I'd like us to build a vertical gear hobbing machine for repair and job shops that cut large spur gears for mills, cranes and presses. They send helicals out. They cut one or two gears at a time, and their own fitters must be able to keep the machine running for decades. I expect to sell 30 a year, and factory cost should stay near $160,000 each.

It has to take blanks up to 1,100 mm across with a 400 mm face, weighing 2,000 kg with the fixture, and teeth up to module 8. The tooth count must be resettable for each job, and spacing should reach ISO 1328 grade 9. Customers have their own hobs, left-hand and right-hand, 125 to 180 mm in diameter, with a 1¼ in bore and ¼ in key. They want 25 to 120 rpm, and to cut upward or downward. A gear with 80 teeth, module 4 and 100 mm face should take under 3 hours in one pass with nobody standing by. No single positioning move should take over 2 minutes. Their fixtures centre in a 184 H7 bore and bolt down with M20 nuts in 22 mm DIN 650 T-slots.

It must stand on 3.8 × 1.7 m, stay under 2.8 m high, and weigh less than 8.5 t dry so that one crane can lift it. Supply is 440 V, 60 Hz, three-phase, fused at 25 A. Expect iron chips and cutting oil everywhere. We have our own heavy machining, fitting and paint shops, plus the usual suppliers: sheet metal, forgings, plastics, foundries, fabrication, heat treatment, electrics and standard parts.

# The design

**What the cut demands**

The largest blank and hob need 550 + 90 = 640 mm between axes. At module 8 a 180 mm hob enters about √(18 × 162) = 54 mm before full depth, so a 400 mm face needs about 454 mm of vertical feed.

I take 7.5 kW for the hob. At 64 rpm, and after gear losses, I expect 780 N m. On a 125 mm hob that is about 12 kN, the load case for the slides. The table is designed for 25 kN of work. Spur-only work needs no differential, except for large prime tooth counts.

**Keeping hob and table in step**

| Choice | Taken | Alternative, and why it loses |
|---|---|---|
| Synchronising | One gear train with change gears | Two servo axes: easier to reset, but fitters would depend on drives and encoders for decades |
| Setting tooth depth | Column slides, table stays | Sliding table: 2,000 kg of work plus about 745 kg of table, wheel and pedestal would ride on a saddle, with the index oil bath |
| Last hob reduction | 5:50 worm in the head | Reduction before the column: long shafts would carry 1,120 N m instead of 112 |
| Rapid moves | One 1.5 kW motor and dog clutches | A motor per slide: another motor, starter and drive |
| Large frames | Full-mould iron castings | Wooden patterns and core boxes to make and store for 30 sets a year; weldments need many fitted ribs |

The table's worm wheel has 100 teeth and an 800 mm working diameter. A small wheel would magnify its errors at the blank. Even here, 0.15 mm of backlash at 400 mm radius becomes 0.21 mm at 550 mm.

The index gears have a ratio of 20/N. For 80 teeth they are 30/60 and 40/80. An idler on the quadrant reverses the table for left-hand hobs.

**Carrying the blank**

The 813 mm table runs on a ring way of 315 to 380 mm radius. Work and table together press on it with about 32,000 / 141,900 = 0.23 MPa. A 300 mm journal, tapered 1:20, centres the table in a bronze bush. A shim sets its play to 0.02 mm and later takes up wear.

**Tilting and driving the hob**

The head swivels ±6° about its worm, so tilting leaves the gear meshes alone. A 516 mm flywheel steadies the spindle between tooth strikes: 12 gashes × 64 / 60 = 13 a second.

The customers' hobs fix the arbor at 31.75 mm. Full torque gives 16 × 780 / (π × 0.03175³) = 124 MPa of torsion before the keyway. That leaves little for bending, so an outboard bearing supports the free end. Five 22 mm spacers let the operator shift the hob to fresh teeth.

**Feeding slowly, returning quickly**

Both slides use Tr 44 × 7 screws. Their lead angle is atan(7 / (π × 40.5)) = 3.1°, so they lock themselves. Feed comes from the table's train through two 32:1 worm stages. With the 46/54 pair it is 1.16 mm per table turn.

The traverse motor enters behind the feed change gears, so it doesn't turn them when the take-off clutch is out. Its 8.3 N m gives roughly 8.3 × 32 × 2π / 0.007 × 0.15 = 36 kN at a slide, three times the cutting load.

**Making 30 sets a year**

| Pieces | Material | Process and what it asks |
|---|---|---|
| Bed, column, carriage, head, table | GJL-300 | Full-mould cast; open cells to clean out, raised faces to machine, ground or scraped ways |
| Gear case, wheel cover, guards | Cast iron | Full-mould cast; bores in line, flat joints |
| Worm wheels, feed nuts, most bushes | CuSn12 | Turned; wheel teeth cut on five axes to wrap the worm |
| Worms, bevels, mitres | 31CrMoV9 | Cut, nitrided, then ground on bores or journals |
| Plain shafts, most spur gears | C45 | Turned; gears broached and hobbed, so bores run through |
| Long spline shafts, screws | 42CrMo4 | Turned and milled; the feed spline starts as drawn splined bar |
| Spindle, arbor | 16MnCr5 | Turned, case-hardened, ground |
| Trays, sliding doors, clutch levers | S235 | Laser-cut; trays also folded |

Motors, bearings, belt, chains, pumps, seals, spiral covers, switchgear and readout are bought.

**Keeping chips and oils apart**

Cutting oil returns through trays and troughs to the bed's sump. Gear oil has its own bath. Wipers guard the ways, and an O-ring plug closes the table's bore. The drive belt runs dry behind a sealed partition.

**Building it up**

1. Fit the table bearing and table from above, then the index wheel and oil pan from below.
2. Set the index worm's backlash with shims, then ream and dowel its bracket.
3. Lower the column with its worm box and slide it forward. Fit gib, keepers and bevel box.
4. Add carriage, vertical shaft, screw, counterweight and cap.
5. Mount the bench-built head, then flywheel, arbor and hob.
6. Slide on the bench-built gear case, then fit doors, motors, guards and electrics.

**Check against the brief**

- **Blank diameter and hob size: partly missed.** The machine cuts at up to 697 mm centres, and the head's trough clears a 180 mm hob. With a 125 mm hob cutting 9 mm deep and tilted 2° the tighter way, an 1,100 mm blank stands 62.5 − 9 + 9.4 = 62.9 mm from the spindle axis; the main bearing's flat is at 61. At 6° that way the blank comes to 60.7 and touches. A 900 mm blank still clears, by under 1 mm. At module 8, cut 18 mm deep, the full blank needs a hob of about 145 mm or more. The main bearing must stand further back; how far has to be worked out, as the arbor grows longer.
- **400 mm face: met, if the blank stands high enough.** Travel is 520 mm, or 492 between the limit switches. With the head at 2° and feeding down, the blank's underside must be at least 256 or 286 mm above the table, depending on the tilt's direction; the 280 mm pedestal needs packing for the second. A 125 mm hob of module 8 tilts the head asin(8 / 105) = 4.4°, which raises the 286 to 305. Feeding up needs up to 54 mm more for entry, so packing both ways.
- **2,000 kg: met.** That is 19.6 kN, and the table is designed for 25. Even then its ring way bears 0.23 MPa, where slow, oiled iron ways carry about 1.
- **Teeth up to module 8: to be tested.** The slender arbor is the doubt. Its bending on top of the torsion, fatigue at the keyway and deflection must be worked out first, and may limit the cut.
- **Resettable tooth count: met only for 80 teeth.** Other counts need their own gears, whose fit on the quadrant must be checked. Its stud reaches about 185 mm from the cross shaft, so beside a 20-tooth driver a module 3 gear can have at most 2 × 185 / 3 − 20 = 103 teeth. Larger prime counts, and their multiples, need a differential added to the table's train. Each machine ships with index, speed and feed gear sets, at added cost.
- **Grade 9 spacing: not shown, and to be tested.** At module 8 and 1,100 mm it allows about 0.04 mm from tooth to tooth, so the 0.21 mm of backlash must stay taken up on one side. Whether friction holds the table there has to be worked out; if not, it needs a brake.
- **Both hob hands: met,** with the index idler. It reverses the feed too, which the feed idler can turn back.
- **Both feed directions: met with extra gears.** Reversal needs the feed idler and a pair totalling 94 teeth or fewer.
- **25 to 120 rpm: met with further change gears.** Pairs from 29/71 to 71/29 give 22 to 133 rpm. The fitted pair gives 64. At lower speeds cuts must stay within the same 780 N m.
- **Sample gear under 3 hours: met by calculation.** (100 + 32) / 1.16 / 0.80 = about 142 minutes, including entry. A limit switch ends the cut.
- **Moves under 2 minutes: met.** The longest, 647.5 mm at 378 mm/min, takes 103 seconds.
- **Customer interfaces: met.** Hob bore and key and table bore are as given. The 22 mm T-slots take standard M20 nuts and are 45 mm deep, the most that DIN 650 allows. A fixture's spigot can enter 16 mm before it meets the bore's plug.
- **Floor space and height: met before guards.** About 3.4 × 1.52 m and 2.48 m high, or 2.53 m on its wedges. The guards may add 0.18 m to the width.
- **Mass: to be checked with the additions.** 7,710 kg dry as modelled, which leaves 790 kg for guards, covers and differential.
- **Supply: met when running, starting not shown.** It draws 13 + 3.4 + 0.3 + 0.4 = about 17 A of the 25. The main motor starts direct on line at several times its 13 A, so the fuse's curve must be checked against its starting time.
- **Chips, oil and decades of repair by fitters: partly missed, the rest to be tested.** Wipers and seals are fitted, but the vertical feed screw has no cover. It needs one spiral cover above the nut and one below. At the top of travel only 36 mm is free above the nut, too little for a closed cover, so the nut must sit lower on a longer screw.
- **Cost: not costed.** The parts and hours must be priced against the $160,000. The shared traverse motor, foam patterns, common shaft sizes and absence of servo drives serve it.

Several weak spots remain. The hob, flywheel and long outside shafts run unguarded. Covers for flywheel and shafts, and a guard round hob and blank that stays locked until the spindle stops, must ship with the machine. Cutting the index wheel on five axes may take about 52 hours, or 1,560 a year for 30 machines; that capacity must be found, or a quicker way of cutting it. The table lifts off from above, but its wheel and pan come out only from below. That job needs rated stands under the raised bed and a lifting table, still to be sized. Changing the belt means removing the speed gears and a sealed plate.

These changes aren't in the model that follows yet. Before release: lay out guards, stands, differential and main bearing, lower the feed nut to fit the screw's covers, prove the gear sets.

design.py (build123d, millimetres) builds the pieces and their assembly, and ends with product, the parts list, where each made piece names the folder of its shop programs. Its other words: bodies: what moves as one, the first standing still; joins: how the copies of a body hold; joints: a tree, each at 0 in the pose drawn; stops: copies that meet at the end of a range; couples: gears, screws, belts and cables; followers: pushed along until they touch; springs: their two ends; cables: drawn only; order: each copy with the way it comes from, and how far; show: about six seconds of the product at work; yearly: how many are made in a year; spec: the ratings, loads, sizes and flows of such a product; drives: what moves each axis; tools: tool points with their payload; harnesses: wires and cables with their ends, holds and runs, cut to length; fills: oil, gas, sand, potting or vacuum in a vessel, not drawn; tolerances: datums, sizes and fits that matter, by piece. Part 1 of 14:

FILE: design.py
"""Vertical gear hobbing machine, 48 in, with a worm-driven spur head.

The table's axis is z. The large castings are drawn in the machine's frame, the head's pieces with the
spindle level, and all that is turned along its own z, with keyway and first tooth on +x.
"""
import math

from build123d import *


# ---------------------------------------------------------------- axes
DRIVE_Y = -435  # plane of the main, vertical and index shafts and of both large worms
MAIN_Z, INDEX_Z = 635, 400
VERTICAL_X = -671
PIVOT_Z = 1732  # hob worm; the head swivels about it
HOB_X, HOB_Z = -335, PIVOT_Z - 200
HEAD_TILT, SWIVEL = -2, 6  # set to the hob's lead angle; swivel each way from level
TABLE_TURN = -15
CENTRES = (63.5, 711)  # hob to table, 2.5 to 28 in
INFEED_RANGE, FEED_RANGE = (-HOB_X - CENTRES[1], -HOB_X - CENTRES[0]), (-270, 250)  # at the bottom, carriage and head pass over the table
CROSS_X, INPUT_X, CRANK_X = -2070, -2270, -1845  # shafts across the gear case
FEED_Y, FEED_Z, TAKEOFF_Z = -10, 700, 500  # feed shafts
INFEED_Y, INFEED_Z = -130, 600
UPRIGHT_X, UPRIGHT_Y = -835, 90
SCREW_X = -715

# ---------------------------------------------------------------- bed and table
PLINTH_X, PLINTH_Y, PLINTH_Z = (-2110, 495), 505, 180
BED_Y, BED_WALL, BED_END_WALL, SUMP_Z = 295, 25, 45, 25
BED_RIBS = (-1290, -880)
ANCHORS_X = {-1: (-1590, -1020), 1: (-1590, BED_RIBS[1])}  # on the operator's side they stand left and right of the cabinet
WAY_Y, WAY_Z, WAY_END = (225, 325), (765, 800), -390
LEDGE_X, LEDGE_Y, LEDGE_Z = -325, 447, 510  # housing of the index wheel
DRUM_D, DRUM_Z = 810, 778
WHEEL_ROOM_D, PAN_D, PAN_Z = 844, 930, 170
NOSE_X, NOSE_Y, NOSE_Z = (150, 853), 325, 775  # tailstock end
SLING_HOLE = (661, 606, 90)  # x, z, diameter
SEAT_X, SEAT_Y, SEAT_Z, SEAT_T = (425, 848), 290, 782, 28
WEDGE = (92, 192, 48)
WEDGE_X, WEDGE_Y, WEDGE_PITCH = 476, (-160, 54), 97
BRACKET_X, BRACKET_Z, BRACKET_T = (-317, 407), (238, 508), 30  # index worm bracket
BRACKET_FACE = -PLINTH_Y - BRACKET_T
WORM_LUG = (198, 250)
WINDOW_AT, WINDOW, WINDOW_FRAME, PANE = (-58, 396), (150, 78), (212, 134, 12), (164, 92, 4)
WORM_ROOM = (WORM_LUG[1] + 35, 67)  # half sizes of the bed's opening
WORM_SLOT, SEAL_FLANGE = 30, (12, 48, DRIVE_Y + 40)  # the bed's slot for the worm's shaft: half high; the block that shuts it: thick, half high, inner edge
LOCK_AT, LOCK_PLATE = (160, 392), (172, 56, 18)
TAG_AT, TAG, RATING_PLATE, PLATE_T, PLATE_EDGE = (148, 444), (105, 30), (114, 70), 1, 7  # the plates' screws stand so far from their ends
TABLE_D, TABLE_Z, TABLE_BORE, TABLE_JOURNAL = 813, (875, 1005), 184, 300
TABLE_SLOTS, T_SLOT_END, T_SLOT_R, T_SLOT = 6, 40, TABLE_BORE / 2 + 25, (22, 38, 17, 45)  # T-slot 22: throat, head room wide and high, floor
EDGE_BREAK = 0.5  # on the bare edges of T-slots and splines
SLOT_MOUTH = T_SLOT[0] / 2 + EDGE_BREAK
SLEEVE_D, SLEEVE_BORE, SLEEVE_TOP, HUB_Z = 390, 330, 840, 470
JOURNAL_Z, JOURNAL_TAPER = (HUB_Z + 6, 870), 1 / 20  # the journal has its full size at the top, and narrows downward
BUSH_FLANGE, BUSH_SHIM, BUSH_LAND = (400, 14, 366), 2, 100  # of the table's taper bush: diameter, thick, bolt circle; 0.2 more shim takes up 0.01 of play
OIL_NOTCH = (20, 8)  # four in the sleeve's foot let the oil out over the wheel's hub: wide, high
RING_WAY, GUTTER_DEEP, WAY_LIP = (315, 380), 12, (393, 398, 8)  # the lip outside the gutter stands up into the table: radii, high
BORE_PLUG, HUB_FLANGE = (16, 24, 176), (100, 30)  # the plug: under the table's top, thick, bore below it; the journal's foot: bore, thick
RIM_BORE, RIM_SHRINK = 680, 0.1  # the index wheel is warmed by 40 degrees and shrunk on its hub
PEDESTAL_H, PEDESTAL_D, PEDESTAL_FOOT, PEDESTAL_TOP = 280, 196, (350, 28), (286, 22)
TRAY_X, TRAY_Y, TRAY_H, TRAY_LEAN, TRAY_T = (-1460, 437), -530, 204, 22, 3
REAR_TRAY, TRAY_DRAINS = (-355, 470), (-680, -600, -520)  # on the operator's side: its open end over the trough, its fold; x of the long tray's drains
TRAY_LUGS = (-1300, -800)
TREAD_T, TREAD_RIB, TREAD_PITCH, TREAD_LUG = 6.5, 1.5, 32, (710, 770)

# ---------------------------------------------------------------- gear case
CASE_X, CASE_Y, CASE_Z = (-2480, -1715), (-690, 230), (256, 822)
FACE_X, FAR_Y = CASE_X[1], CASE_Y[1]
LID_Z, SILL_Z, FOOT_Z = 885, 368, 25
WALL = 25
FRONT_WALL, INNER_WALL, END_WALL = -560, -270, -2400  # outer faces of the partitions
DOOR_T = 6
OUTER_DOOR, INNER_DOOR = (-2466, -2234, -686), (-2250, -1750, -670)  # from x, to x, front y
DOOR_TRAVEL = 470  # the inner door runs out past the case's end, clear of all the index gears
MOTOR_Z, MOTOR_Y, MOTOR_H = 255, 330, 132  # main motor, IEC 132M
PULLEY_Y, PULLEY_W, PULLEY_HUB, PULLEYS = 248, 48, 52, (90, 290)
PULLEY_NIP = 1  # the input shaft's shoulder stands back from the speed gear, whose nut thus clamps spacer and pulley
BELT_RIBS, BELT_PITCH, BELT_GROOVE = 4, 10.3, (8.9, 9)  # 9J banded belt; ISO 5290 grooves: wide, deep
TRAVERSE_Z, TRAVERSE_X, TRAVERSE_H = 1040, -1810, 140
CHAIN_PITCH, CHAIN_LINKS, SPROCKET_TEETH, CHAIN_X = 12.7, 82, 21, -1765  # 08B
CHAIN_CENTRES = (CHAIN_LINKS - SPROCKET_TEETH) / 2 * CHAIN_PITCH
SPROCKET_R = CHAIN_PITCH / 2 / math.sin(math.pi / SPROCKET_TEETH)
TRAVERSE_Y = FEED_Y - math.sqrt(CHAIN_CENTRES**2 - (TRAVERSE_Z - FEED_Z) ** 2)
CHAIN_GUARD, GUARD_SLOT = ((-1800, -1718), (-278, 190), (LID_Z, 1099)), 32  # half the slot that passes the sprocket's hub
BELT_GUARD, GUARD_STEP, PARTITION = ((-2448, -1905), (FAR_Y, 378), (185, 815)), 440, (304, 316)  # the speed gears have an oiled room before the belt's
GEAR_ROOM, GEAR_DOORWAY, HAND_HOLE = (-2473, 825), ((-2445, -1921), (460, 810)), ((-2100, -1970), (250, 380))  # the room's left side and top; x and z
BELT_HOLE, BELT_PLATE = 158, (172, 8)  # the belt comes out through a square hole round the input shaft: half wide; its plate: half wide, thick
GUARD_OIL = dict(inlet=((-2075, 790), 12), drain=((-1930, 460), 14))  # x, z and bore of its two ways to the gear case

# ---------------------------------------------------------------- column and carriage
COLUMN_X, COLUMN_Y, COLUMN_Z = (-1325, -600), (360, 250), (835, 2290)  # half width at foot and top
FLARE_X, NECK_X, NECK_Y = -965, -860, 222
GUIDE_X, GUIDE_Y, GUIDE_Z = (-685, -640), (140, 254), (900, 2168)
WAY_LEAD = [(GUIDE_X[1], GUIDE_Z[1] - 10), (GUIDE_X[1], GUIDE_Z[1]), (GUIDE_X[1] - 2, GUIDE_Z[1])]  # leads the upper wipers back onto the ways
RECESS_X, DECK_Z, SEAM_Z = -770, (2066, 2105), GUIDE_Z[1]
FOOT_PAD_X, FOOT_PAD_Z, DRAIN_X, CLAMP_X = (-880, -640), 857, -1280, -672
GIB_T, GIB_SCREW_L, GIB_SEAT, KEEPER_T = 8, 50, 3, 25
KEEPER_PLAY = 0.06  # of the carriage's keepers behind the column's ways
GIB_ROOM = GIB_T + 0.5  # a gib stands off the wall behind it, so its screws set the play both ways
WIPER, WIPER_STEP = (20, 5), 36  # high, thick; the column's front wipers stand back under its foot
FOOT_GALLERY, CARRIAGE_GALLERY, GALLERY_D, MITRE_LINE_X = (-1250, 818), (-605, 1840), 6, -990  # x and z of the oil bores across the slides
OIL_GROOVE, METER = (8, 2), (6, 8, 3, 0.5)  # each outlet has a meter unit: thread, long, sunk, bore
CAP_X, CAP_Y, CAP_Z, CAP_WALL, CAP_FLANGE = (-1325, -560), 190, 2484, 14, 16
SHEAVE_X, SHEAVE_Z, SHEAVE_R, LIFT_Y = (-675, -1105), 2385, 65, -110
WEIGHT, WEIGHT_Z = (230, 210, 780), 1150
WEIGHT_X = SHEAVE_X[1] - SHEAVE_R
NUT_X, NUT_Z = -1140, 1660  # faces that the two feed nuts bear on
SWIVEL_X, CARRIAGE_Y, CARRIAGE_Z, EAR_X, EAR_Z = -510, 300, (1290, 1872), -565, 2015
ARC_R = 600  # T-slot of the swivel
TRIP_X, TRIP_Y, TRIP_Z, TRIP_D, FINGER_Z = -839, -315, (1350, 2240), 14, 1800
BOX_PAD, BOX_X, BOX_Z, BOX_DEEP = -308, (-1298, -990), (1519, 1827), 135
LUBE_PAD, LUBE_X, LUBE_Z, LUBE_DEEP = -348, (-1322, -1070), (958, 1098), 105
STATION_PAD, STATION_X, STATION_Z, STATION_DEEP = 330, (-1280, -1000), (1250, 1560), 90
PANEL_Y = STATION_PAD + STATION_DEEP + 3

# ---------------------------------------------------------------- head
SLIDE_X, SLIDE_END, SLIDE_HALF, TROUGH_R = -400, 345, 135, 108  # the trough clears an 8 in hob
WHEEL_CASE_R, WHEEL_CASE_Y, WORM_CAP_X = 190, (-590, -270), -200
WHEEL_BAND, CASE_BOSS_R, SPLIT_FLANGE = (-483, -385), 86, 30  # the wheel case parts in the spindle's upright plane
REAR_SLEEVE, COLLAR_SEAT, WORM_CAP_SEAT = (140, 50), 100, 100  # the sleeve: diameter, long
BOLT_ROWS, SUPPORT_SLOT, SUPPORT_SLOT_END = 114, (14, 23, 9, 23), (245, 25)  # rows above and below the spindle; T-slot 14; y and diameter of its run-out
MAIN_BEARING_R, MAIN_BEARING_Y, NOSE_AT, REAR_BEARING_Y = 78, (-228, -108), -95, -600
WORK_FLAT, BEARING_FEET = 61, (-220, MAIN_BEARING_Y[1])  # the flat clears a 48 in blank with the hob at full depth
FLYWHEEL_D, FLYWHEEL_Y, HUB_PLATE = 516, (-698, -633), (152, 6)
ARBOR_D, HOB_D, HOB_Y, HOB_MODULE = 31.75, 125, (-70, 155), 4  # 1 1/4 in arbor with a 1/4 in key
SUPPORT_Y = (265, SLIDE_END)
SPACERS = 5  # one or two are moved behind the hob to shift it to fresh teeth
SPACER_L = (SUPPORT_Y[0] - HOB_Y[1]) / SPACERS
WHEEL_HUB, SPINDLE_SPACER_D = (-80, 45), 82  # ends of the hob wheel's hub, which is clamped between two spacers
MT5, MT5_TAPER, MT5_LONG = 44.399, 0.0526, 129.5
ARBOR_COLLAR, DRIVE_PINS = (89, 5), (12, 36, 68)  # diameter, gap to the nose; diameter, long, circle
SPINDLE_D, FLYWHEEL_BORE, SPINDLE_THREAD, ARBOR_THREAD, DRAWBAR_D = 70, 60, (50, 1.5), (30, 1.5), 20
SPINDLE_SEAL, SEAL_RING_L, CUP_SHOULDER = (90, 110, 12), 14, 100
JACK, JACK_POINT, JACK_AT = (16, 110), (12, 6, 30), (SWIVEL_X + 21, -130)  # sets the swivel; its point: diameter, long, crown
ANVIL, ANVIL_Z, HEAD_CORE = (38, 70, 40), 1595, (42, 105)  # the screw stands on it: deep, wide, high; top; the head's cored rooms: deep, half high
SWIVEL_SCALE = (690, 720)  # radii of its ticks, a degree apart

# ---------------------------------------------------------------- gearing
INDEX_WHEEL, INDEX_WORM = (8, 100, 70, 800), (1, 70)  # normal module, teeth, face, working diameter; starts, pitch diameter
HOB_WHEEL, HOB_WORM = (6, 50, 60, 320), (5, 80)
FEED_WHEEL, FEED_WORM = (4, 32, 28, 128), (1, 72)
LARGE_WORM_L, FEED_WORM_L, WHEEL_TIP = 140, 60, 1.375  # beside its throat, a wheel's rim stands so many modules over the working diameter
FLANK = math.tan(math.radians(20))
MITRE, BEVELS, MOUNTING = (6, 24), (5, 18, 36), 105  # module and teeth; apex to the hub's back
SPEED_MODULE, SPEED_GEARS = 4, (54, 46)  # 64 rpm at the hob; the same pair, swapped, feeds 1.2 mm a turn
# Other pairs of 100 teeth give 22 to 133 rpm (drivers of 29 to 71) and 0.95 to 2.8 mm a turn (drivers of 41 to 67).
INDEX_MODULE, INDEX_GEARS = 3, (30, 60, 40, 80)  # 20 / N for 80 teeth
TOP_GEAR = 50
GEAR_W, GEAR_GAP = 28, 20
SHAFT_D, JOURNAL_D, STUB_D, STUD_D = 40, 35, 30, 16
STUB_THREAD, STUB_PITCH, STUB_THREAD_L = 24, 1.5, 15
SPUR_BACKLASH, INDEX_BACKLASH, FEED_BACKLASH, HOB_BACKLASH = 0.1, 0.15, 0.2, 0.4
WHEEL_SEAT = (60.08, FEED_WHEEL[2] / 2)  # a feed worm wheel is shrunk on it
SCREW_D, SCREW_LEAD = 44, 7  # Tr 44 x 7: at 3.1 degrees it locks itself, and holds the carriage when the clutch is out
MAIN_RPM, TRAVERSE_RPM = 1750, 1730
SPLINE, FEED_SPLINE, STUB_SPLINE = (8, 62, 72, 12), (8, 36, 40, 7), (6, 26, 30, 6)  # ISO 14: ribs, root, outside, rib width
KEYS = {28: (8, 7, 4, 3.3), 30: (8, 7, 4, 3.3), 38: (10, 8, 5, 3.3), 40: (12, 8, 5, 3.3), 60: (18, 11, 7, 4.4), 70: (20, 12, 7.5, 4.9),
        ARBOR_D: (6.35, 6.35, 3.5, 3.1), WHEEL_SEAT[0]: (10, 8, 5, 3.3)}  # DIN 6885: wide, high, deep in shaft and in hub
BALL_BEARINGS = {6204: (20, 47, 14), 6207: (35, 72, 17), 6210: (50, 90, 20)}
ROLLER_BEARINGS = {30208: (40, 80, 19.75, 18, 16), 30210: (50, 90, 21.75, 20, 17), 32014: (70, 110, 25, 25, 19)}
CAP_D, CAP_T, CAP_PCD = 110, 10, 92
TAB_WASHERS = {35: (44, 52, 1.25, 6, 15), 70: (85, 92, 1.5, 8, 31.5)}  # DIN 5406 MB 7 and MB 14: ring, nut, thick, inner tab wide, floor of its slot from the axis
SLIDING_BUSH = (85, 93, 210, 105)  # from the apex: flange, body, end; outside diameter
MITRE_FRONT, MITRE_ROOM, SWIVEL_SPIGOT, WHEEL_ROOM = 60, 158, (156, 52), 2 * WHEEL_CASE_R - 38
DOG_H, CLUTCH_STROKE, SPOOL_L, SHIFTER_ARM = 8, 12, 40, 60
DOG_ANGLE = 54  # in gaps of 66 degrees, so that the dogs drop in as they pass
SLEEVE_DOGS = DOG_ANGLE + 0.2  # the driving flanks meet
SHORT_SLEEVE, LONG_SLEEVE = 26, 190
FEED_WEB, DOG_HUB, PILOT_Z = (-1995, -1970), (-70, -45), 4  # the web that bears the feed shaft's inner end; its dog hub's back and key, and the pilot bearing in it
LEVER_SPRING, LEVER_GAP = (40, 20.4, 1), 1.5  # DIN 2093 C 40, 2.3 high when free: its 900 N hold a clutch lever with 3 N m
CARTRIDGE = (100, 80, 140, 40, 55, 120)  # body, long, flange, from, to, bolt circle
CARTRIDGE_SEAL, CARTRIDGE_NOSE = (62, 80, 8), 19  # the lip runs on the screw's collar
NUT = (66, 100, 104, 18, 86)  # body, long, flange, thick, bolt circle
SPIRAL, SPIRAL_CUP, SPIRAL_SPIGOT = (65, 98, 16), (100, 12), 8  # spiral spring covers: bore of the small end, outside of the large, turns; their cups: bore, deep
BUSH_NOSE, NUT_NOSE, CUP_FLOOR = 14, NUT[3] + 9, 21  # the faces that the covers stand on, clear of the screws' heads
RUN, SLIP, TIGHT, BUSH_FIT = 0.06, 0.02, 0.04, 0.06  # play of a running and of a slip fit; interference of a press fit and of a large bush
TABLE_PLAY, MITRE_PLAY, SUPPORT_PLAY = 0.02, 0.16, 0.09  # off the journals: the first is set by a shim; pressing closes the other two bushes by 0.05 and 0.04
DOWEL_SLOT, SCALE_SLOT = 2, 3  # so much longer than wide
WORM_END_PLAY = 0.3  # of the sliding worm between its bushes, 0.005 at the carriage
BUSH_GROOVE, BUSH_OIL_Z, MITRE_GROOVE = (12, 5), 185, (5, 1)  # the table bush's groove passes 0.5 L/min; a mitre bush's oil hole, from the apex, and its groove: wide, deep
TOP_SEAT, TOP_ROOM, TOP_BEARING_Z = (82, 45.1), (63, 52), COLUMN_Z[1] + 28  # the vertical shaft's upper bearing and the grease room over it: diameter, deep
HUB_SEAT, STUB_SEAT = SHAFT_D - SLIP, STUB_D - SLIP
CAP_SEAL, WORM_SEAL, QUILL_SEAL = (JOURNAL_D, 47, 7), (SHAFT_D, 52, 7), (60, 90, 10)  # DIN 3760: shaft, seat, wide
GASKET_T, GASKET_GAP, SHIM_T = 2, 1.6, 0.5
O_RING, SPIGOT_L = (3.53, 2.8, 5), 10  # ISO 3601: cord; groove deep and wide
RING_LEAD = (2.5, math.tan(math.radians(20)))  # ISO 3601-2 lead-in at the mouth of its bore: long, slope
OIL_LEVEL, TANG = 364, (6, 12)  # gear case and index wheel share one bath; the oil pump's tang, thick and long
CRANK_SQUARE, CRANK_PIN, CRANK_R, CRANK_T = (17, 21, 10), 16, 150, 30  # the square: flats, corners, deep in the crank
CRANK_PUSH, CRANK_SPRING = 12, (1.6, 27, 26)  # the spring that throws the crank off its square: wire, outside, fitted length

# ---------------------------------------------------------------- electrics
CABINET_X, CABINET_Z, CABINET_DEEP, SKIN = (-1560, -960), (200, 650), 210, 2
CABINET_FRONT, CABINET_HALF = BED_Y + CABINET_DEEP, (CABINET_X[1] - CABINET_X[0]) / 2
CHASSIS_SIZE, CHASSIS_POST = (550, 410, 3), 12  # the mounting plate, and how far it stands off the cabinet's back
RAIL, END_STOP = (35, 7.5, 1), 8  # EN 60715 top-hat rail
WAY_PITCH, POLE, STRIP_HALF, ENTRY = 6.2, 18, 24, 25  # terminals and fuse holders; wires enter so far above the plate
DUCT, DUCT_U, DUCT_V, FINGER_PITCH = (40, 60, 2), 155, (-183, 38), 15  # wide, high, wall; middles of the upright and of the level ducts
STRIP_U, FUSE_V, STARTER_V, MODULE_HALF, STARTER_W, OVERLOAD_H = 222, 130, -48, 42, 45, 46
PUMP_RAIL_V, EARTH_V, PUMP_V = -65, -25, -110
LONG_RAIL, ROW_RAIL, SHORT_RAIL = 390, 250, 230
CORD, HEAVY_CORD, LEAD = 11, 15, 5.6  # diameters of the cables
GLAND_SIZES = {"Lead": (16, 19, LEAD), "Cord": (20, 24, CORD), "Heavy cord": (25, 30, HEAVY_CORD),
               "Bundle": (20, 24, 11.5), "Large bundle": (25, 30, 13.5)}  # thread, flats, what it grips
GLAND_H, GLAND_THREAD, CLIP_REACH = 24, (8, 1.5), 14
TERMINAL_BOXES = {"Main motor": (120, 120, 50), "Traverse motor": (90, 100, 30), "Coolant pump": (64, 80, 18), "Lubricator": (99, 68, 44)}  # wide, long, deep behind the gland
BOX_LID, BOARD_H = 22, 16  # from the gland's axis to the lid; terminal board
BOARDS = dict(main_motor=("Main motor", 4, 20), traverse_motor=("Traverse motor", 4, 16), pump_motor=("Coolant pump", 4, 10), oil_motor=("Lubricator", 4, 8), pressure=("Lubricator", 2, 8))  # terminals, pitch
TIE_MOUNT, RING_LUG_T = (19, 5), 1
SWITCH, SWITCH_AXIS, PLUNGER, ROLLER_D = (31, -55, 12, 30), 12, (31, 4, 6), 11  # EN 50047: wide, from, to, deep; plunger's reach, pressed, travel
DOOR_SWITCH, MAGNET = (20, 60, 14), (20, 3)
DOG_R, DOG_LAND, DOG_RAMP, POST_H = 18, 20, (10, 6), 35  # the ramp: long, high
DOG_LEAD = 9  # at the end of travel the roller is so far along the land: the switch opens 14 before it, and a slide coasts 6 at most
SCALE_AT, SCALE, SCALE_HEAD = (-1110, 702), (858, 28, 18), (56, 16, 19)  # x of the reading head, z of the scale; long, high, deep
INFEED_SWITCH_GAP, INFEED_ROD, FEED_SWITCH_GAP, FEED_SWITCH_Z = 104, (401, 740), 44, 1652  # y and z of the rod along the bed
LOOP_R, LOOP_Y = 125, 458  # the column's cable rolls in a loop on the cabinet's top
BENT_T = 3  # of the scale's bracket and the cable's carrier

X, Y, Z = Vector(1, 0, 0), Vector(0, 1, 0), Vector(0, 0, 1)
CUT = Mode.SUBTRACT
SIDES = (-1, 1)
PITCH = {4: 0.7, 5: 0.8, 6: 1, 8: 1.25, 10: 1.5, 12: 1.75, 16: 2, 20: 2.5, 24: 3, 30: 3.5}
CLEARANCE = {4: 4.5, 5: 5.5, 6: 6.6, 8: 9, 10: 11, 12: 13.5, 16: 17.5, 20: 22}
HEX_HEAD = {5: (8, 3.5), 6: (10, 4), 8: (13, 5.3), 10: (16, 6.4), 12: (18, 7.5), 16: (24, 10), 20: (30, 12.5), 24: (36, 15), 30: (46, 18.7)}
NUT_AND_WASHER = {12: (10.8, 24, 2.5), 16: (14.8, 30, 3), 20: (18, 37, 3)}  # ISO 4032: high; ISO 7089: diameter, thick
G14, G12, G34 = (13.16, 1.337, 11.8, 24), (20.96, 1.814, 19, 28), (26.44, 1.814, 24.5, 40)  # ISO 228: diameter, pitch, tap drill, spot face
SOCKET_HEAD = {4: (7, 3), 5: (8.5, 4), 6: (10, 5), 8: (13, 6), 10: (16, 8), 12: (18, 10), 16: (24, 14), 20: (30, 17)}


# ================================================================ features
def frame(at=(0, 0, 0), way=Z, across=None):
    """A place at a point, with its z along way."""
    way = Vector(way)
    return Plane(origin=at, z_dir=way, x_dir=across or (Y if abs(way.X) > 0.9 else X - way * way.X)).location


def polar(r, degrees):
    return r * math.cos(math.radians(degrees)), r * math.sin(math.radians(degrees))


def span(half, middle=0):
    return middle - half, middle + half


def block(xs, ys, zs, r=0, along=Axis.Z, mode=Mode.ADD):
    """A box between limits; r rounds its edges along one axis, or all of them."""
    xs, ys, zs = sorted(xs), sorted(ys), sorted(zs)
    box = Solid.make_box(xs[1] - xs[0], ys[1] - ys[0], zs[1] - zs[0], Plane((xs[0], ys[0], zs[0])))
    add(box.fillet(r, box.edges().filter_by(along) if along else box.edges()) if r else box, mode=mode)


def barrel(axis, centres, d, ends, mode=Mode.ADD):
    """Round bosses or bores along an axis; a centre is (y, z), (x, z) or (x, y)."""
    a, b = sorted(ends)
    spots = [{"x": (a, u, v), "y": (u, a, v), "z": (u, v, a)}[axis] for u, v in (centres if isinstance(centres, list) else [centres])]
    add([Solid.make_cylinder(d / 2, b - a, Plane(frame(p, {"x": X, "y": Y, "z": Z}[axis]))) for p in spots], mode=mode)


def outline(corners, plane=Plane.XY):
    """A sketch through corners (u, v) or (u, v, radius)."""
    with BuildSketch(plane) as sketch:
        turn = sum(p[0] * q[1] - q[0] * p[1] for p, q in zip(corners, corners[1:] + corners[:1]))
        Polygon(*[c[:2] for c in (corners if turn > 0 else corners[::-1])], align=None)
        for u, v, r in (c for c in corners if len(c) == 3):
            fillet(sketch.vertices().sort_by_distance((u, v, 0))[0], r)
    return sketch.sketch


def prism(axis, corners, ends, mode=Mode.ADD, draft=0):
    """An outline in (y, z), (x, z) or (x, y), extruded along the third axis."""
    a, b = sorted(ends)
    plane = {"x": Plane.YZ.offset(a), "y": Plane.XZ.offset(-b), "z": Plane.XY.offset(a)}[axis]
    extrude(outline(corners, plane), b - a, dir=plane.z_dir, taper=draft, mode=mode)


def turned(profile, place=Location(), mode=Mode.ADD):
    """A profile (radius, z), revolved about the z of a place."""
    add(revolve(outline(profile, Plane.XZ), Axis.Z, mode=Mode.PRIVATE).moved(place), mode=mode)


def stepped(start, steps, bore=0, place=Location(), mode=Mode.ADD, edge=1, lead=0):
    """Diameters (d, up to z) from start on, with a chamfer at both ends and a lead-in at each shoulder."""
    edge, points = edge if mode == Mode.ADD else 0, []
    for k, (d, end) in enumerate(steps):
        begin = steps[k - 1][1] if k else start
        first = edge if k == 0 else lead * (steps[k - 1][0] < d)
        last = edge if k == len(steps) - 1 else lead * (steps[k + 1][0] < d)
        points += [(d / 2 - first, begin), (d / 2, begin + first), (d / 2, end - last), (d / 2 - last, end)]
    turned(list(dict.fromkeys([(bore / 2, start), *points, (bore / 2, steps[-1][1])])), place, mode)


def blind_thread(d, top, end):
    """The room of a tapped hole that runs down z, with the tap drill two pitches deeper."""
    core, floor = round(d - PITCH[d] + 0.01, 1) / 2, end - 2 * PITCH[d]
    profile = [(0, top), (d / 2, top), (d / 2, end), (core, end), (core, floor), (0, floor)]
    return Solid.revolve(Face(Wire.make_polygon([(r, 0, z) for r, z in profile])), 360, Axis.Z)


def eye_bolt_holes(d, places):
    """For lifting"""
    add([blind_thread(d, 0, -1.75 * d).moved(place) for place in places], mode=CUT)


def port(place, size, wall):
    """A pipe thread through a wall, under a spot face; a thick wall is tapped 16 deep."""
    d, _, core, spot = size
    stepped(-wall, [(core, -16)] * (wall > 30) + [(d, 0), (spot, 5)], place=place, mode=CUT)


def gallery(place, long):
    """A G1/4 port with an oil bore behind it."""
    d, _, core, spot = G14
    stepped(-long, [(GALLERY_D, -18), (core, -15), (d, 0), (spot, 5)], place=place, mode=CUT)


def meter_hole(place, deep):
    """From a slide's face to an oil bore, tapped for a meter unit."""
    d, long, sunk, _ = METER
    stepped(0, [(d, sunk + long + 1), (d - PITCH[d], deep)], place=place, mode=CUT)


def oil_groove(start, end, into, deep):
    """A groove across a slide's face, fed through a meter unit at its start."""
    start, end = Vector(start), Vector(end)
    with BuildSketch(Plane((start + end) / 2, x_dir=end - start, z_dir=into)) as groove:
        SlotCenterToCenter((end - start).length, OIL_GROOVE[0])
    extrude(groove.sketch, OIL_GROOVE[1], dir=into, mode=CUT)
    meter_hole(frame(start, into), deep)


def ring_groove(bore, place=Pos(0, 0, -SPIGOT_L / 2)):
    """For an O-ring on a spigot."""
    _, deep, wide = O_RING
    stepped(-wide / 2, [(bore, wide / 2)], bore - 2 * deep, place, CUT)


def ring_lead(bore, mouth):
    """The cone that squeezes an O-ring as it enters its bore"""
    long, slope = RING_LEAD
    turned([(0, -long), (bore / 2, -long), (bore / 2 + long * slope, 0), (0, 0)], mouth, CUT)


def arc_slot(plane, r, angles, wide, deep):
    """A slot along an arc about the plane's origin."""
    with BuildSketch(plane) as slot:
        SlotArc(Edge.make_three_point_arc(polar(r, angles[0]), polar(r, sum(angles) / 2), polar(r, angles[1])), wide)
    extrude(slot.sketch, deep, dir=plane.z_dir, mode=CUT)


def key_seat(d, z, long, side=1):
    wide, high, deep, _ = KEYS[d]
    with BuildSketch(Plane.YZ.offset(side * (d / 2 - deep))) as seat:
        with Locations((0, z)):
            SlotOverall(long, wide, rotation=90)
    extrude(seat.sketch, side * high, mode=CUT)


def tab_slot(d, ends):
    """For a tab washer, across the thread of a lock nut."""
    wide, floor = TAB_WASHERS[d][3:]
    block((floor, d), span(wide / 2), ends, wide / 2 - 0.5, Axis.X, CUT)


def keyed_bore(d, ends, play=0):
    barrel("z", (0, 0), d + play, ends, CUT)
    block((0, d / 2 + KEYS[d][3]), span((KEYS[d][0] + SLIP + play) / 2), ends, mode=CUT)


def set_screw_hole(z, r, side=1):
    """M8, a quarter turn from the keyway."""
    barrel("y", (0, z), 8, sorted((0, side * (r + 1))), CUT)


def splines(size, ends, play=0, mode=Mode.ADD, edge=0):
    ribs, root, outside, wide = size
    with BuildSketch(Plane.XY.offset(ends[0])) as section:
        with PolarLocations(outside / 2, ribs):
            Rectangle(outside / 2, wide + play)
        Circle(outside / 2 + 4 * play, mode=Mode.INTERSECT)
        Circle((root + play) / 2)
        if edge:
            chamfer(section.edges().filter_by(GeomType.LINE).vertices().sort_by_distance((0, 0, 0))[-2 * ribs:], edge)
    extrude(section.sketch, ends[1] - ends[0], mode=mode)


def flank(module, teeth, backlash, over=1.0):
    """An involute of 20 degrees from root to tip, as (radius, half the tooth's angle)."""
    pitch_r = module * teeth / 2
    base, root, tip = pitch_r / math.hypot(1, FLANK), pitch_r - 1.25 * module, pitch_r + over * module
    involute = lambda r: math.tan(math.acos(base / r)) - math.acos(base / r)
    low, thick = max(base, root), module * math.pi / 2 - backlash
    half = lambda r: math.degrees(thick / 2 / pitch_r + involute(pitch_r) - involute(r))
    return root, [(r, half(r)) for r in (low + (tip - low) * f for f in (0, 0.1, 0.3, 0.6, 1))]


def toothed(module, teeth, backlash):
    """The section of a gear."""
    root, side = flank(module, teeth, backlash)
    edges, foot = [], side[0][1]
    for a in (360 * k / teeth for k in range(teeth)):
        up, down = [polar(r, a - h) for r, h in side], [polar(r, a + h) for r, h in side[::-1]]
        edges += [Edge.make_spline([Vector(p) for p in up]), Edge.make_three_point_arc(up[-1], polar(side[-1][0], a), down[0]), Edge.make_spline([Vector(p) for p in down]),
                  Edge.make_three_point_arc(polar(root, a + foot), polar(root, a + 180 / teeth), polar(root, a + 360 / teeth - foot))]
        if side[0][0] > root:
            edges += [Edge.make_line(polar(root, a - foot), up[0]), Edge.make_line(down[-1], polar(root, a + foot))]
    return Face(Wire(edges))


def worm_section(module, starts, d):
    """Pitch and slope of the flanks, along the axis."""
    cos = math.sqrt(1 - (module * starts / d) ** 2)
    return math.pi * module / cos, FLANK / cos


def wheel_blank(wheel, worm, bore):
    """A worm wheel's rim about z = 0, with the throat that wraps its worm."""
    (module, _, face, d), (_, worm_d) = wheel, worm
    with BuildPart(mode=Mode.PRIVATE) as blank:
        Cylinder(d / 2 + WHEEL_TIP * module, face)
        Torus((d + worm_d) / 2, worm_d / 2 - module, mode=CUT)
        Hole(bore / 2)
    return blank.part


def wheel_teeth(wheel, worm, backlash):
    """Each gap is the room that the right-hand worm's thread sweeps as the two turn, so they bear along a line."""
    (module, teeth, face, d), (starts, worm_d) = wheel, worm
    (step, slope), centres, crest = worm_section(module, *worm), (d + worm_d) / 2, worm_d / 2 + 1.25 * module

    def side(r, z, s):
        """How far round the wheel, in degrees, one flank of the thread comes at a radius and height."""
        reach, angles = math.acos(min(1, (centres - math.sqrt(crest**2 - z * z)) / r)), []
        for a in (reach * k / 100 for k in range(-100, 101)):
            v = centres - r * math.cos(a)
            along = step * starts * math.atan2(z, v) / math.tau + s * (step / 4 + backlash / 2 + (worm_d / 2 - math.hypot(v, z)) * slope)
            angles.append(s * (a + (along - r * math.sin(a)) * math.tau / step / teeth))
        return s * math.degrees(max(angles))

    def section(z):
        root, top = centres - math.sqrt(crest**2 - z * z), d / 2 + (WHEEL_TIP + 0.1) * module
        a, b = ([Vector(*polar(r, side(r, z, s)), z) for r in (root + (top - root) * (k / 8) ** 2 for k in range(9))] for s in SIDES)
        return Wire([Edge.make_spline(a, parameters=range(9)), Edge.make_line(a[-1], b[-1]), Edge.make_spline(b[::-1], parameters=range(9)), Edge.make_line(b[0], a[0])])

    with PolarLocations(0, teeth, 180 / teeth):
        add(Solid.make_loft([section((face + 1) * k / 8) for k in range(-4, 5)]), mode=CUT)


def worm_thread(wheel, worm, long):
    """A right-hand worm about z = 0, with straight flanks of 20 degrees."""
    module, (starts, d) = wheel[0], worm
    step, slope = worm_section(module, starts, d)
    low, high = step / 4 - 1.25 * module * slope, step / 4 + 1.1 * module * slope
    section = outline([(d / 2 - 1.25 * module, -low), (d / 2 + 1.1 * module, -high), (d / 2 + 1.1 * module, high), (d / 2 - 1.25 * module, low)], Plane.XZ)
    groove = sweep(section, Edge.make_helix(step * starts, step * starts, d / 2), is_frenet=True, mode=Mode.PRIVATE)
    Cylinder(d / 2 + module, long, rotation=(0, 0, 45))
    reach = math.ceil(long / 2 / step)
    for k in range(-reach - starts, reach):
        add(groove.moved(Pos(0, 0, (k + 0.5) * step)), mode=CUT)


def bevel_teeth(module, teeth, mate, hub, face=28):
    """A straight bevel gear with its apex at the origin; hub is the profile behind the teeth."""
    cone, distance = math.atan2(teeth, mate), module * math.hypot(teeth, mate) / 2
    sin, cos, small = math.sin(cone), math.cos(cone), 1 - face / distance
    back = lambda h, f=1: (f * (distance * sin + h * cos), f * (distance * cos - h * sin))  # h above the pitch line
    toe, heel = back(-1.8 * module, small), back(-1.8 * module)
    turned([(0, toe[1]), toe, back(module, small), back(module), heel, *hub, (0, hub[-1][1])])
    root, side = flank(module, teeth / cos, 0.3, 1.3)
    spare = module * teeth / cos / 2

    def gap(f):
        def spot(r, degrees):
            u, v = polar(r, degrees)
            return Vector(back(u - spare, f)[0], v * f, back(u - spare, f)[1])
        a, b = ([spot(r, s * (180 * cos / teeth - h)) for r, h in side] for s in SIDES)
        floor = [spot(root, s * (180 * cos / teeth - side[0][1])) for s in SIDES] if side[0][0] > root else []
        chain = [a[0], *floor, b[0]]
        return Wire([Edge.make_spline(a), Edge.make_line(a[-1], b[-1]), Edge.make_spline(b), *[Edge.make_line(p, q) for p, q in zip(chain, chain[1:])]])

    with PolarLocations(0, teeth, 180 / teeth):
        add(Solid.make_loft([gap(small - 0.03), gap(1.03)], True), mode=CUT)


# ================================================================ shafts and their places
class Shaft:
    """A line of rotation along x, y or z, with its own z = 0 at origin."""

    def __init__(self, origin, way, spin=0, carrier=Location()):
        self.start, self.sign = sum(a * abs(b) for a, b in zip(origin, way)), sum(way)
        self.place = carrier * frame(origin, way) * Rot(0, 0, spin)
        self.ratio = 1

    def z(self, coordinate):
        return (coordinate - self.start) * self.sign

    def at(self, coordinate, facing=1):
        """The place of a piece on the shaft, with its z toward rising (1) or falling (-1) coordinates."""
        return self.place * Pos(0, 0, self.z(coordinate)) * Rot(0 if facing == self.sign else 180, 0, 0)

    def steps(self, start, steps, bore=0):
        stepped(self.z(start), [(d, self.z(c)) for d, c in steps], bore, lead=0.5)

    def tooth(self, teeth, point, worm):
        """Which tooth stands at a point, and the way that the teeth pass there."""
        plane = Plane(self.place)
        local = plane.to_local_coords(Vector(point))
        return math.atan2(local.Y, local.X) / math.tau * teeth, -plane.z_dir if worm else plane.z_dir.cross(Vector(point) - plane.origin)

    def meshed(self, teeth, mate, mate_teeth, point):
        """Turned so that a gap meets the mate's tooth at the pitch point; under six teeth are a worm's starts."""
        (own, way), (other, mate_way) = self.tooth(teeth, point, teeth < 6), mate.tooth(mate_teeth, point, mate_teeth < 6)
        sense = math.copysign(1, way.dot(mate_way))
        self.place *= Rot(0, 0, ((own - sense * other) % 1 - 0.5) * 360 / teeth)
        self.ratio = sense * mate_teeth / teeth  # its turns for one of the mate
        return self


def way_of(place):
    return Plane(place).z_dir


def between(a, b, share):
    return Vector(a) + (Vector(b) - Vector(a)) * share


PIVOT = Vector(0, DRIVE_Y, PIVOT_Z)
HEAD = Pos(PIVOT) * Rot(HEAD_TILT, 0, 0) * Pos(-PIVOT)
FLIP = Rot(180, 0, 0)
STUD_R = INDEX_MODULE * (INDEX_GEARS[2] + INDEX_GEARS[3]) / 2
STUD_ANGLE = math.degrees(math.asin((STUD_R**2 + (MAIN_Z - INDEX_Z) ** 2 - (INDEX_MODULE * (INDEX_GEARS[0] + INDEX_GEARS[1]) / 2) ** 2) / (2 * STUD_R * (MAIN_Z - INDEX_Z))))
STUD_AT = (CROSS_X + polar(STUD_R, STUD_ANGLE)[0], 0, INDEX_Z + polar(STUD_R, STUD_ANGLE)[1])
MITRE_R, WORM_R = MITRE[0] * MITRE[1] / 2, FEED_WORM[1] / 2
INNER_GEARS, OUTER_GEARS = FRONT_WALL - GEAR_GAP, FRONT_WALL - GEAR_GAP - GEAR_W - 2
SPEED_GEARS_Y, FEED_GEARS_X, TOP_GEARS_Z = PARTITION[1] + 6, END_WALL - GEAR_GAP, DECK_Z[1] + 43
INFEED_THRUST, FEED_THRUST = FACE_X + CARTRIDGE[4], DECK_Z[1] - CARTRIDGE[3]  # collars of the two screws

TABLE = Shaft((0, 0, 0), Z, TABLE_TURN)
INDEX = Shaft((0, DRIVE_Y, INDEX_Z), X).meshed(INDEX_WORM[0], TABLE, INDEX_WHEEL[1], (0, DRIVE_Y + INDEX_WORM[1] / 2, INDEX_Z))
DRIVEN = Shaft((CROSS_X, 0, INDEX_Z), Y).meshed(BEVELS[1], INDEX, BEVELS[2], (CROSS_X + BEVELS[0] * BEVELS[1] / 2, DRIVE_Y + BEVELS[0] * BEVELS[2] / 2, INDEX_Z))
STUD = Shaft(STUD_AT, Y).meshed(INDEX_GEARS[2], DRIVEN, INDEX_GEARS[3], between(STUD_AT, (CROSS_X, 0, INDEX_Z), 0.5))
CROSS = Shaft((CROSS_X, 0, MAIN_Z), Y).meshed(INDEX_GEARS[0], STUD, INDEX_GEARS[1], between(STUD_AT, (CROSS_X, 0, MAIN_Z), 0.5))
INPUT = Shaft((INPUT_X, 0, MAIN_Z), Y).meshed(SPEED_GEARS[0], CROSS, SPEED_GEARS[1], ((INPUT_X + CROSS_X) / 2, 0, MAIN_Z))
MOTOR = Shaft((INPUT_X, MOTOR_Y, MOTOR_Z), Y)
MAIN = Shaft((CROSS_X, DRIVE_Y, MAIN_Z), X).meshed(MITRE[1], CROSS, MITRE[1], (CROSS_X + MITRE_R, DRIVE_Y - MITRE_R, MAIN_Z))
VERTICAL = Shaft((VERTICAL_X, DRIVE_Y, MAIN_Z), Z).meshed(MITRE[1], MAIN, MITRE[1], (VERTICAL_X - MITRE_R, DRIVE_Y, MAIN_Z + MITRE_R))
WORM = Shaft((HOB_X, DRIVE_Y, PIVOT_Z), X).meshed(MITRE[1], VERTICAL, MITRE[1], (VERTICAL_X + MITRE_R, DRIVE_Y, PIVOT_Z + MITRE_R))
SPINDLE = Shaft((HOB_X, 0, HOB_Z), Y, -90, HEAD).meshed(HOB_WHEEL[1], WORM, HOB_WORM[0], (HEAD * Pos(HOB_X, DRIVE_Y, PIVOT_Z - HOB_WORM[1] / 2)).position)
TAKEOFF = Shaft((CROSS_X, FEED_Y, TAKEOFF_Z), X).meshed(FEED_WHEEL[1], DRIVEN, FEED_WORM[0], (CROSS_X, FEED_Y, INDEX_Z + WORM_R))
FEED = Shaft((FACE_X, FEED_Y, FEED_Z), X).meshed(SPEED_GEARS[0], TAKEOFF, SPEED_GEARS[1], (END_WALL, FEED_Y, (FEED_Z + TAKEOFF_Z) / 2))
CRANK = Shaft((CRANK_X, 0, INFEED_Z), Y).meshed(FEED_WHEEL[1], FEED, FEED_WORM[0], (CRANK_X, FEED_Y, FEED_Z - WORM_R))
INFEED = Shaft((INFEED_THRUST, INFEED_Y, INFEED_Z), X).meshed(MITRE[1], CRANK, MITRE[1], (CRANK_X + MITRE_R, INFEED_Y - MITRE_R, INFEED_Z))
UPRIGHT = Shaft((UPRIGHT_X, UPRIGHT_Y, FEED_Z), Z).meshed(FEED_WHEEL[1], FEED, FEED_WORM[0], (UPRIGHT_X, FEED_Y + WORM_R, FEED_Z))
SCREW = Shaft((SCREW_X, 0, FEED_THRUST), Z).meshed(TOP_GEAR, UPRIGHT, TOP_GEAR, ((SCREW_X + UPRIGHT_X) / 2, UPRIGHT_Y / 2, 0))

CHAIN_PLACE = frame((CHAIN_X, FEED_Y, FEED_Z), X, (0, TRAVERSE_Y - FEED_Y, TRAVERSE_Z - FEED_Z))
FIRST_GAP = Plane(CHAIN_PLACE).to_local_coords((FEED.at(CHAIN_X) * Pos(1, 0, 0)).position)
CHAIN_PHASE = (0.25 - math.atan2(FIRST_GAP.Y, FIRST_GAP.X) / math.tau) * SPROCKET_TEETH % 1  # first roller, in pitches along the lower run
TRAVERSE = Shaft((CHAIN_X, TRAVERSE_Y, TRAVERSE_Z), X)
TRAVERSE.place = CHAIN_PLACE * Pos(CHAIN_CENTRES, 0, 0) * Rot(0, 0, 90 - (CHAIN_PHASE - CHAIN_CENTRES / CHAIN_PITCH) * 360 / SPROCKET_TEETH)


class Places:
    """The copies of one piece, each under the name of where it works."""

    def __init__(self, name, **places):
        self.name, self.at = name, places

    def __iter__(self):
        return iter(self.at.values())

    def __call__(self, where, part=""):
        return f"{self.name}{part}-{list(self.at).index(where) + 1}"


class Screws:
    """Like screws: a place under each head, and the thickness that they clamp."""

    def __init__(self, name, standard, d, long, grip, places):
        self.by_size, name = not name, name or f"{'Hex' if standard == HEX else 'Socket'} screw M{d}x{long}"
        self.name, self.standard, self.d, self.long, self.grip, self.places = name, standard, d, long, grip, places
        first = 1 + sum(len(screws.places) for screws in ALL_SCREWS if screws.name == name)
        self.copies, self.sold_as = [f"{name}-{first + k}" for k in range(len(places))], f"{standard} M{d}x{long}"
        ALL_SCREWS.append(self)

    def drill(self, d, ends, inside, which):
        places = [p for k, p in enumerate(self.places) if which is None or k in which]
        add([Solid.make_cylinder(d / 2, ends[1] - ends[0], Plane(inside.inverse() * p * Pos(0, 0, ends[0]))) for p in places], mode=CUT)

    def clear(self, sunk=0, inside=Location(), which=None):
        """Clearance holes, counterbored or spot-faced by sunk."""
        self.drill(CLEARANCE[self.d], (-self.grip, 0), inside, which)
        if sunk:
            self.drill(SOCKET_HEAD[self.d][0] + 2 if self.standard == "ISO4762" else 2 * HEX_HEAD[self.d][0], (0, sunk), inside, which)

    def tapped_holes(self, inside, which=None):
        hole = blind_thread(self.d, 0.1 - self.grip, -self.long - 1.5 * PITCH[self.d])
        return [hole.moved(inside.inverse() * p) for k, p in enumerate(self.places) if which is None or k in which]

    def tap(self, inside=Location(), which=None):
        add(self.tapped_holes(inside, which), mode=CUT)

    def placed(self):
        screw = make_screw(self.standard, self.d, self.long)
        return [place * screw for place in self.places]


class Studs(Screws):
    """Like studs that stand so far over their places, each with a washer and a nut."""

    def __init__(self, name, d, long, over, grip, places):
        super().__init__(f"{name} stud" if name else f"Stud M{d}x{long}", "ROD", d, long, grip, places)
        self.long, self.over, first = long - over, over, 1 + len(nut_seats(d))
        self.washers, self.nuts = ([f"{part} M{d}-{first + k}" for k in range(len(places))] for part in ("Washer", "Nut"))
        self.parts = self.copies + self.washers + self.nuts
        ALL_STUDS.append(self)

    def placed(self):
        stud = make_stud(self.d, self.long + self.over)
        return [place * Pos(0, 0, studs.over) * stud for studs in ALL_STUDS if studs.name == self.name for place in studs.places]


def nut_seats(d):
    return [place for studs in ALL_STUDS if studs.d == d for place in studs.places]


def like_washers(d, *more):
    return copies(make_ring(d + 1, *NUT_AND_WASHER[d][1:]), [*nut_seats(d), *more])


def like_nuts(d, *more):
    high, _, washer = NUT_AND_WASHER[d]
    return copies(make_nut(d, high), [*nut_seats(d), *more], Pos(0, 0, washer))

class Dowels:
    """Like pins: a place on the joint face for each, and how deep they are pressed in below it."""

    def __init__(self, name, d, long, deep, places):
        self.name, self.d, self.long, self.deep, self.places = name or f"Dowel {d}x{long}", d, long, deep, places
        first = 1 + sum(len(pins.places) for pins in ALL_DOWELS if pins.name == self.name)
        self.copies = [f"{self.name}-{first + k}" for k in range(len(places))]
        ALL_DOWELS.append(self)

    def tight(self, inside=Location()):
        for place in self.places:
            stepped(-self.deep - 2, [(self.d - SLIP, 0)], place=inside.inverse() * place, mode=CUT)

    def loose(self, wall, inside=Location()):
        for place in self.places:
            stepped(0, [(self.d + SLIP, wall)], place=inside.inverse() * place, mode=CUT)

    def slot_ends(self):
        first, second = (place.position for place in self.places)
        return [second + (first - second).normalized() * along for along in span(DOWEL_SLOT / 2)]

    def hole_and_slot(self, wall):
        """Where the two pieces are reamed apart, the second pin stands in a slot that points at the first"""
        self.loose(wall)
        start, end = self.slot_ends()
        with BuildSketch(Plane(self.places[1].position, end - start, Plane(self.places[1]).z_dir)) as slot:
            SlotCenterToCenter(DOWEL_SLOT, self.d + SLIP)
        extrude(slot.sketch, wall, mode=CUT)

    def placed(self):
        pin = make_ring(0, self.d, self.long, 1)
        return [place * Pos(0, 0, -pins.deep) * pin for pins in ALL_DOWELS if pins.name == self.name for place in pins.places]


def tap(*patterns, inside=Location()):
    add([hole for screws in patterns for hole in screws.tapped_holes(inside)], mode=CUT)


def grid(xs, ys, zs, way, carrier=Location()):
    return [carrier * frame((x, y, z), way) for x in xs for y in ys for z in zs]


def circle(places, pcd, count, z=0, start=0):
    return [place * Pos(*polar(pcd / 2, start + 360 * k / count), z) for place in places for k in range(count)]


OPEN_CAPS = Places("Open bearing cap", cross_front=frame((CROSS_X, FRONT_WALL, MAIN_Z), -Y), cross_far=frame((CROSS_X, FAR_Y, MAIN_Z), Y),
                   driven_front=frame((CROSS_X, FRONT_WALL, INDEX_Z), -Y), input_far=frame((INPUT_X, FAR_Y, MAIN_Z), Y), crank_far=frame((CRANK_X, FAR_Y, INFEED_Z), Y),
                   takeoff_end=frame((END_WALL, FEED_Y, TAKEOFF_Z), -X), feed_end=frame((END_WALL, FEED_Y, FEED_Z), -X), feed_face=frame((FACE_X, FEED_Y, FEED_Z), X),
                   upright_top=frame((UPRIGHT_X, UPRIGHT_Y, DECK_Z[1])))
BLIND_CAPS = Places("Blind bearing cap", driven_far=frame((CROSS_X, FAR_Y, INDEX_Z), Y), takeoff_face=frame((FACE_X, FEED_Y, TAKEOFF_Z), X))
SEALS = Places("Shaft seal", **{k: p * Pos(0, 0, CAP_T - CAP_SEAL[2]) for k, p in OPEN_CAPS.at.items()})
CROSS_SEAL = f"Shaft seal-{len(SEALS.at) + 1}"  # in the belt guard
UPRIGHT_FOOT = FEED_Z - 45
SMALL_BEARINGS = Places("Bearing 6207", **{k: p * Pos(0, 0, -WALL) for k, p in (OPEN_CAPS.at | BLIND_CAPS.at).items()},
                        input_inner=INPUT.at(INNER_WALL + WALL, -1), crank_inner=CRANK.at(INNER_WALL + WALL, -1), upright_foot=UPRIGHT.at(UPRIGHT_FOOT), vertical_top=VERTICAL.at(TOP_BEARING_Z),
                        feed_inner=FEED.at(FEED_WEB[1], -1))
QUILL_D, QUILL_START, MAIN_QUILL_END, INDEX_QUILL_END = 125, CROSS_X + MOUNTING, -1490, -1548
SEAL_ROOM = QUILL_SEAL[2] + 2
VERTICAL_BEARING_Z, BEVEL_BOX_Z, BEVEL_BOX_X, BEVEL_CAP_T = MAIN_Z + MOUNTING, 812, VERTICAL_X + 88, 22
QUILL_SEALS = Places("Housing seal", main=MAIN.at(MAIN_QUILL_END, -1), index=INDEX.at(INDEX_QUILL_END, -1), vertical=VERTICAL.at(BEVEL_BOX_Z + BEVEL_CAP_T, -1))
LARGE_BEARINGS = Places("Bearing 6210", main_inner=MAIN.at(QUILL_START), main_outer=MAIN.at(MAIN_QUILL_END - SEAL_ROOM, -1), index_inner=INDEX.at(QUILL_START),
                        index_outer=INDEX.at(INDEX_QUILL_END - SEAL_ROOM, -1), vertical=VERTICAL.at(VERTICAL_BEARING_Z))
CARTRIDGES = Places("Thrust cartridge", infeed=frame((INFEED_THRUST, INFEED_Y, INFEED_Z), -X, Z), feed=frame((SCREW_X, 0, FEED_THRUST)))
SCREW_BEARINGS = Places("Bearing 30208", **{f"{k}_{end}": p * shift for k, p in CARTRIDGES.at.items() for end, shift in
                                            (("collar", Pos(0, 0, ROLLER_BEARINGS[30208][2]) * FLIP), ("gear", Pos(0, 0, CARTRIDGE[1] - ROLLER_BEARINGS[30208][2])))})
HOB_WORM_SEATS = (SWIVEL_X - 42, WORM_CAP_X + 16)
WORM_BEARINGS = Places("Bearing 30210", index_left=INDEX.at(8 - WORM_LUG[1]), index_right=INDEX.at(WORM_LUG[1] - 8, -1), hob_rear=WORM.at(HOB_WORM_SEATS[0]), hob_front=WORM.at(HOB_WORM_SEATS[1], -1))
SPINDLE_AXIS, SPINDLE_SEAT = frame((HOB_X, 0, HOB_Z), Y), SEAL_RING_L + ROLLER_BEARINGS[32014][2]
SPINDLE_BEARINGS = Places("Bearing 32014", front=SPINDLE.at(MAIN_BEARING_Y[1] - SPINDLE_SEAT), rear=SPINDLE.at(REAR_BEARING_Y + SPINDLE_SEAT, -1))
REAR_SLEEVE_AT = HEAD * frame((HOB_X, WHEEL_CASE_Y[0], HOB_Z), -Y)
DRIVE_PIN_SPOTS = [(0, v) for v in span(DRIVE_PINS[2] / 2)]
SPINDLE_SEALS = Places("Spindle seal", front=SPINDLE.at(MAIN_BEARING_Y[1], -1), rear=SPINDLE.at(REAR_BEARING_Y))
WORM_CAPS = Places("Index worm cap", left=frame((-WORM_LUG[1], DRIVE_Y, INDEX_Z), -X), right=frame((WORM_LUG[1], DRIVE_Y, INDEX_Z), X))
CROSS_MITRE = CROSS.at(DRIVE_Y, -1)  # on this side, table and feed run as a right-hand hob needs
MITRES = Places("Mitre gear", main=MAIN.at(CROSS_X), vertical=VERTICAL.at(MAIN_Z), worm=WORM.at(VERTICAL_X), crank=CRANK.at(INFEED_Y, -1), infeed=INFEED.at(CRANK_X))
SLIDING = Places("Sliding mitre", column=MAIN.at(VERTICAL_X, -1), carriage=VERTICAL.at(PIVOT_Z))
PINION, BEVEL_WHEEL, PINION_BACK = DRIVEN.at(DRIVE_Y), INDEX.at(CROSS_X), 125
KEYED_WORMS = Places("Feed worm", takeoff=DRIVEN.at(FEED_Y), infeed=FEED.at(CRANK_X, -1))
CLUTCHES = Places("Clutch", takeoff=FEED.at(CROSS_X, -1), infeed=CRANK.at(FEED_Y), vertical=UPRIGHT.at(FEED_Z))  # the first lies behind the feed change gears, which stand still in rapid traverse
TAKEOFF_HUB, TAKEOFF_HUB_L = TAKEOFF.at(CROSS_X, -1), 40
FEED_WHEELS = Places("Feed worm wheel", **CLUTCHES.at | dict(takeoff=TAKEOFF_HUB * Rot(0, 0, 180)))
PILOT = Places("Bearing 6204", takeoff=CLUTCHES.at["takeoff"] * Pos(0, 0, PILOT_Z))  # sealed, and greased for life
SLEEVES = {"takeoff": SHORT_SLEEVE, "infeed": SHORT_SLEEVE, "vertical": LONG_SLEEVE}
SPOOLS = Places("Clutch spool", **{k: p * Pos(0, 0, SLEEVES[k] + DOG_H + CLUTCH_STROKE * (k != "vertical")) for k, p in CLUTCHES.at.items()})
CRANK_KEY, KEY_SLIDE = INFEED_Y - 74, 60
COLLARS = Places("Shaft collar", **{k: p * Pos(0, 0, SLEEVES[k] + DOG_H + CLUTCH_STROKE + SPOOL_L) for k, p in CLUTCHES.at.items()},
                 infeed_back=CLUTCHES.at["infeed"] * Pos(0, 0, -FEED_WHEEL[2] / 2 - 20.1), crank=frame((CRANK_X, CRANK_KEY + 48, INFEED_Z), -Y))
